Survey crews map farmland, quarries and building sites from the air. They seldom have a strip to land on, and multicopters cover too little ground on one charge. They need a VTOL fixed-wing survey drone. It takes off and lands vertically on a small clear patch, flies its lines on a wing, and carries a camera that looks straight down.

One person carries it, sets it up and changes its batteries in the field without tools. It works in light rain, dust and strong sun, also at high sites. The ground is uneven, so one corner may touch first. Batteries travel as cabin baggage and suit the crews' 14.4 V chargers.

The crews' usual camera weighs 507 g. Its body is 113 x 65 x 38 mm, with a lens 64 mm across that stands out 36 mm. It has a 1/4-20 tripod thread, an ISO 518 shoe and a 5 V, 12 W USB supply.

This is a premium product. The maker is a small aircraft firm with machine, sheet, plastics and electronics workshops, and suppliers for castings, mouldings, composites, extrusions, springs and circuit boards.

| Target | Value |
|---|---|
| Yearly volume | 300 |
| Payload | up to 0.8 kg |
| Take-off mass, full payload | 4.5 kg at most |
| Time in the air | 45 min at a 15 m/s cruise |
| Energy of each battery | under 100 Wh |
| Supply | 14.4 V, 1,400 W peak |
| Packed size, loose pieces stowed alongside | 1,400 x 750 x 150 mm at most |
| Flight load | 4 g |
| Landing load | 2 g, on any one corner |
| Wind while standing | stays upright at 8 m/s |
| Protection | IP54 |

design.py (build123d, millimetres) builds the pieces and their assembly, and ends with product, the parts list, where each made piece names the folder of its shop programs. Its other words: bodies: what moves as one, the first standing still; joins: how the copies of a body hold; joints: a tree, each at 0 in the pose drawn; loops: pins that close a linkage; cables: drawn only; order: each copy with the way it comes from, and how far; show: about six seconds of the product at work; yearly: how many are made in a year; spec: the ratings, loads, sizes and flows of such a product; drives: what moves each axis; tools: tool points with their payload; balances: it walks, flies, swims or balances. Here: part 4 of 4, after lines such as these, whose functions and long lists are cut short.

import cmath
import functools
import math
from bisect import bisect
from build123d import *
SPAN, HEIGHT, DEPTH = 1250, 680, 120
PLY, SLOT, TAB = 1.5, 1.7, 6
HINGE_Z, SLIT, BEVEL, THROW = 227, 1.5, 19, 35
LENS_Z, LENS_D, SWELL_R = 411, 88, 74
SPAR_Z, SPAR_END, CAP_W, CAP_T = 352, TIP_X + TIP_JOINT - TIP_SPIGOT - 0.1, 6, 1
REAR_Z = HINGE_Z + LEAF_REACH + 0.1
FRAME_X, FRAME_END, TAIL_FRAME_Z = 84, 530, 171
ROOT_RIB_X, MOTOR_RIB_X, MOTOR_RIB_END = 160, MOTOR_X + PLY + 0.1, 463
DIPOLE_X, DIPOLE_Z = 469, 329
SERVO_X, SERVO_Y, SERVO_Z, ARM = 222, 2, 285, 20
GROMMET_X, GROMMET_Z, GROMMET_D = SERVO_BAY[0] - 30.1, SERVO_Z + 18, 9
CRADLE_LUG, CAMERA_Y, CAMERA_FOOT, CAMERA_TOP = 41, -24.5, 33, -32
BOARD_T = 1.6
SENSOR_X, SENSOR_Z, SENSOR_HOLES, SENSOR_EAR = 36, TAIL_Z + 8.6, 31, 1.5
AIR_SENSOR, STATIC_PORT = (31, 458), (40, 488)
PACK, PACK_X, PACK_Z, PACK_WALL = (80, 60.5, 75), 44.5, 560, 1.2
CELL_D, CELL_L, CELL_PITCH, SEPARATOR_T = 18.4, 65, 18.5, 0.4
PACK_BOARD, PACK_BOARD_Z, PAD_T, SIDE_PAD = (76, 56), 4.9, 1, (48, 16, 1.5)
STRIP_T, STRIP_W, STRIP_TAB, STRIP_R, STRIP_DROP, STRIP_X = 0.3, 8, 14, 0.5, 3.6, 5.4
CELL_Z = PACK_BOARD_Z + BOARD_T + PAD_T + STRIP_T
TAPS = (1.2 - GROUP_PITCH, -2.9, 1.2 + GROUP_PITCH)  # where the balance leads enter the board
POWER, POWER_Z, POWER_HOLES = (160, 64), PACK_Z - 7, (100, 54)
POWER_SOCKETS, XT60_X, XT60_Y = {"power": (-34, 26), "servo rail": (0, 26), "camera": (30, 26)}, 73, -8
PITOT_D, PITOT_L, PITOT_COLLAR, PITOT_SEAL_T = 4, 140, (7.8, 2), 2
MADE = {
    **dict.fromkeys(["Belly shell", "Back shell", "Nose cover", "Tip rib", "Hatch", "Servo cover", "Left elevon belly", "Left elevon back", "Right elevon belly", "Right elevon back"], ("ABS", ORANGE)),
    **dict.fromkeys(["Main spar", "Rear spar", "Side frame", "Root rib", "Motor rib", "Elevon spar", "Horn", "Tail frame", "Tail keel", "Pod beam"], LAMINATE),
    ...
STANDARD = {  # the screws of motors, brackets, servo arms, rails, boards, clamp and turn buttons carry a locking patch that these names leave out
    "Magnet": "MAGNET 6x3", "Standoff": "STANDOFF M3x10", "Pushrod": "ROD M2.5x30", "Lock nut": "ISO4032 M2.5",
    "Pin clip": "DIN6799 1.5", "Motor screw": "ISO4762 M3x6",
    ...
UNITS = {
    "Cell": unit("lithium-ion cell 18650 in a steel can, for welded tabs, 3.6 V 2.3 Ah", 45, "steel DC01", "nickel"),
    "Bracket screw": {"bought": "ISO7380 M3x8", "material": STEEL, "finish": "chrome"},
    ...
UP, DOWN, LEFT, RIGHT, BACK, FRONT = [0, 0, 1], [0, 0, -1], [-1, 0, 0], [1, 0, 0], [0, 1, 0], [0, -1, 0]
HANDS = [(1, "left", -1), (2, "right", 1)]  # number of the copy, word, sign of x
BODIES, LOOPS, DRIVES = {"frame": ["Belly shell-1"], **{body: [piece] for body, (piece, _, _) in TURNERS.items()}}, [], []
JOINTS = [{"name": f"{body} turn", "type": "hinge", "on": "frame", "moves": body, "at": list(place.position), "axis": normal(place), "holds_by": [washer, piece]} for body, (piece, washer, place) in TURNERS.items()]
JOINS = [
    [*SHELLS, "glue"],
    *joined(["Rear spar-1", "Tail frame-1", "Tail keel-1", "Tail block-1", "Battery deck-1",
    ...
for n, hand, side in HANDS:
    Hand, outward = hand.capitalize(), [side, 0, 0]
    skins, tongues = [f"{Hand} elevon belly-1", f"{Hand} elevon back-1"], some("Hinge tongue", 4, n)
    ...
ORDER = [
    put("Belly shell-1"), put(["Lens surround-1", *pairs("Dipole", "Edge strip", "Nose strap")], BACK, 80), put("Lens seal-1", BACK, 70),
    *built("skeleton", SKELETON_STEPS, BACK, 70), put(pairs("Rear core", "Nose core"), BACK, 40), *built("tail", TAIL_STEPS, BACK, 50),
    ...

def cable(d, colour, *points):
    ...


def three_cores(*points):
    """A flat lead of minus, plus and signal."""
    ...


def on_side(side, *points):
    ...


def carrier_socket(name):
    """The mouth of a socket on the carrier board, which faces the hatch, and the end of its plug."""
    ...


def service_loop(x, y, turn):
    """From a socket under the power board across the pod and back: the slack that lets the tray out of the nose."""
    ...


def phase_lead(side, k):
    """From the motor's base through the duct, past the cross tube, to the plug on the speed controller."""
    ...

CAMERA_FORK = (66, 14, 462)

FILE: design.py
CABLES = [
    cable(3.5, "black", *service_loop(*POWER_SOCKETS["power"], -22), (-58, 28, 505), (-66, 29, 460), (-66, 27, 375), (-58, 24, 345), (-47, 9, 329), *carrier_socket("power")[::-1]),
    cable(3, "red", *service_loop(*POWER_SOCKETS["servo rail"], -22), (-27, 30, 506), (-56, 35, 470), (-62, 34, 375), (-56, 30, 334), (-47, 12, 314), *carrier_socket("servo rail")[::-1]),
    cable(3.5, "black", *service_loop(*POWER_SOCKETS["camera"], 22), (54, 25, 508), (62, 18, 478), CAMERA_FORK),
    cable(3, "black", CAMERA_FORK, (73, 2, 444), (72, -5, 430), (60.5, -5, 424)),
    cable(2, "black", CAMERA_FORK, (70, 9, 440), (70, -2, 416), (60.5, -5, 410)),
    cable(2, "black", CAMERA_FORK, (56, 8, 456), (30, 3, 452), (9, 2.5, 452)),
    cable(2, "yellow", (80, 31, 447), (76, 30, 415), (66, 26, 360), (52, 14, 333), *carrier_socket("airspeed")[::-1]),
    cable(3.5, "white", (0, 0, HEIGHT - PITOT_L), (1, -2, 534), (9, -14, 526), (16, -4, 518), (18, 18, 514), (34, 31, 504), (52, 31, 499), (70, 27, 496), (79.7, 27, 485), (79.7, 27, 474)),
    cable(3.5, "white", (STATIC_PORT[0], 42.3, STATIC_PORT[1]), (43, 37.5, 489), (56, 37, 491), (70, 36, 492), (79.7, 35, 484), (79.7, 35, 474)),
    cable(2, "yellow", *carrier_socket("compass"), (-49, 6, 276), (-50, 16, 256), (-42, 26, 234), (-30, 25, 215)),
    cable(2, "yellow", *carrier_socket("distance"), (53, 1, 281), (63, -10, 264), (60, -19, 238), (48, -12, 150), (38, -2, 80), (SENSOR_X, 0, 52), (SENSOR_X, 0, SENSOR_Z + 10)),
    *three_cores(*carrier_socket("receiver"), (56, 2, 293), (68, 0, 278), (62, 0, 254), (40, 0, 244), (13, 0, REAR_Z + PLY + 2.5)),
    cable(1.2, "grey", (35, -7, 298), (41, -3, 300), (50, 8, 298), (56, 18, 268), (44, 27, 232), (34, 26, 217)),
    cable(1.2, "grey", (35, -7, 330), (41, -3, 324), (56, -2, 323), (FRAME_X, 0, 332), (110, 0, 347), (125, 0, 350), (140, 0, 350), (410, 0, 350), (430, 0, 350), (442, -6, 342), (446, -10, DIPOLE_Z + 4)),
    cable(1.2, "grey", (-13, 0, REAR_Z + PLY + 2.5), (-45, 0, 246), (-FRAME_X, 2, 272), (-102, 2, 326), (-114, 0, 347), (-125, 0, 350), (-140, 0, 350), (-410, 0, 350), (-430, 0, 350), (-442, -6, 342), (-446, -10, DIPOLE_Z + 4)),
]
for _, hand, side in HANDS:
    CABLES += [
        *(cable(3.6, colour, *on_side(side, (XT60_X, XT60_Y + 3.6 * k, POWER_Z - 16), (XT60_X, XT60_Y + 3.6 * k, 519), (58, -15 + 2 * k, 505), (26, -16 + 2 * k, 504), (14 + 2 * k, -2, 503), (26, 12 - 2 * k, 502),
                                      (58, 12 - 2 * k, 500), (76, 13 - 2 * k, 482), (78, 11 - 2 * k, 440), (96, 4 - 2 * k, 412), (ROOT_RIB_X, -2 * k, 404), (194, 3 - k, 407 - 2 * k), (218, 7, 411 - 3 * k)))
          for k, colour in ((-1, "red"), (1, "black"))),
        *(cable(3.6, "black", *phase_lead(side, k)) for k in range(3)),
        cable(1.6, "white", *carrier_socket(f"{hand} controller"), *on_side(side, (56, 10, 322), (70, 21, SPAR_Z), (FRAME_X, 12, 376), (120, 3, 384), (ROOT_RIB_X, 2, 388), (218, 7, 396))),
        *three_cores(*carrier_socket(f"{hand} servo"), *on_side(side, (58, 3, 302), (FRAME_X, SERVO_Y, GROMMET_Z), (ROOT_RIB_X, SERVO_Y, GROMMET_Z), (SERVO_X - 32, SERVO_Y, GROMMET_Z))),
        *(cable(1, "blue", *((side * PACK_X + x + dx, -CELL_PITCH / 2, PACK_Z + z) for dx, z in ((1.8, CELL_Z + CELL_L), (0, 60), (0, 20), (0, PACK_BOARD_Z + BOARD_T)))) for x in TAPS[::2]),
        cable(1, "blue", (side * PACK_X - 4, -CELL_PITCH / 2, PACK_Z + CELL_Z - STRIP_T), (side * PACK_X + TAPS[1], -CELL_PITCH / 2, PACK_Z + PACK_BOARD_Z + BOARD_T)),
    ]

product = {
    "name": "Tail-sitter VTOL survey drone",
    "yearly": 300,
    "pieces": {
        **{name: {"folder": name.lower().replace(" ", "_"), "material": material, "finish": finish} for name, (material, finish) in MADE.items()},
        **{name: {"bought": size} for name, size in STANDARD.items()},
        **UNITS,
    },
    "bodies": BODIES,
    "joins": JOINS,
    "joints": JOINTS,
    "loops": LOOPS,
    "drives": DRIVES,
    "tools": [{"on": "Camera cradle-1", "at": [0, CAMERA_Y, LENS_Z], "payload_kg": 0.8}],
    "balances": True,
    "cables": CABLES,
    "order": ORDER,
    "show": [
        {"move": {"left servo": 30, "right servo": 30}, "seconds": 0.7},
        {"move": {"left servo": -30, "right servo": -30}, "seconds": 1},
        {"move": {"left servo": 0, "right servo": 0, "left propeller": -720, "right propeller": 720}, "seconds": 1},
        {"move": {"left servo": 25, "right servo": -25, "left propeller": -2160, "right propeller": 2160}, "seconds": 1.1, "steady": True},
        {"move": {"left servo": -25, "right servo": 25, "left propeller": -3600, "right propeller": 3600}, "seconds": 1.1, "steady": True},
        {"move": {"left servo": 0, "right servo": 0, "left propeller": -5040, "right propeller": 5040}, "seconds": 1.1, "steady": True},
    ],
    "spec": {
        "size": [SPAN, None, HEIGHT], "grams": 3700 + 575, "volts": 14.4, "watts": 1400, "ip": 54,
        "work": [{"drive": f"{hand} servo", "by": "motor", "out": f"{hand} elevon", "travel": 2 * THROW, "newtons": 190, "rated": 600} for _, hand, _ in HANDS],
        "loads": [{"on": f"Motor bracket-{n}", "newtons": 32, "way": UP} for n, _, _ in HANDS],
    },
}
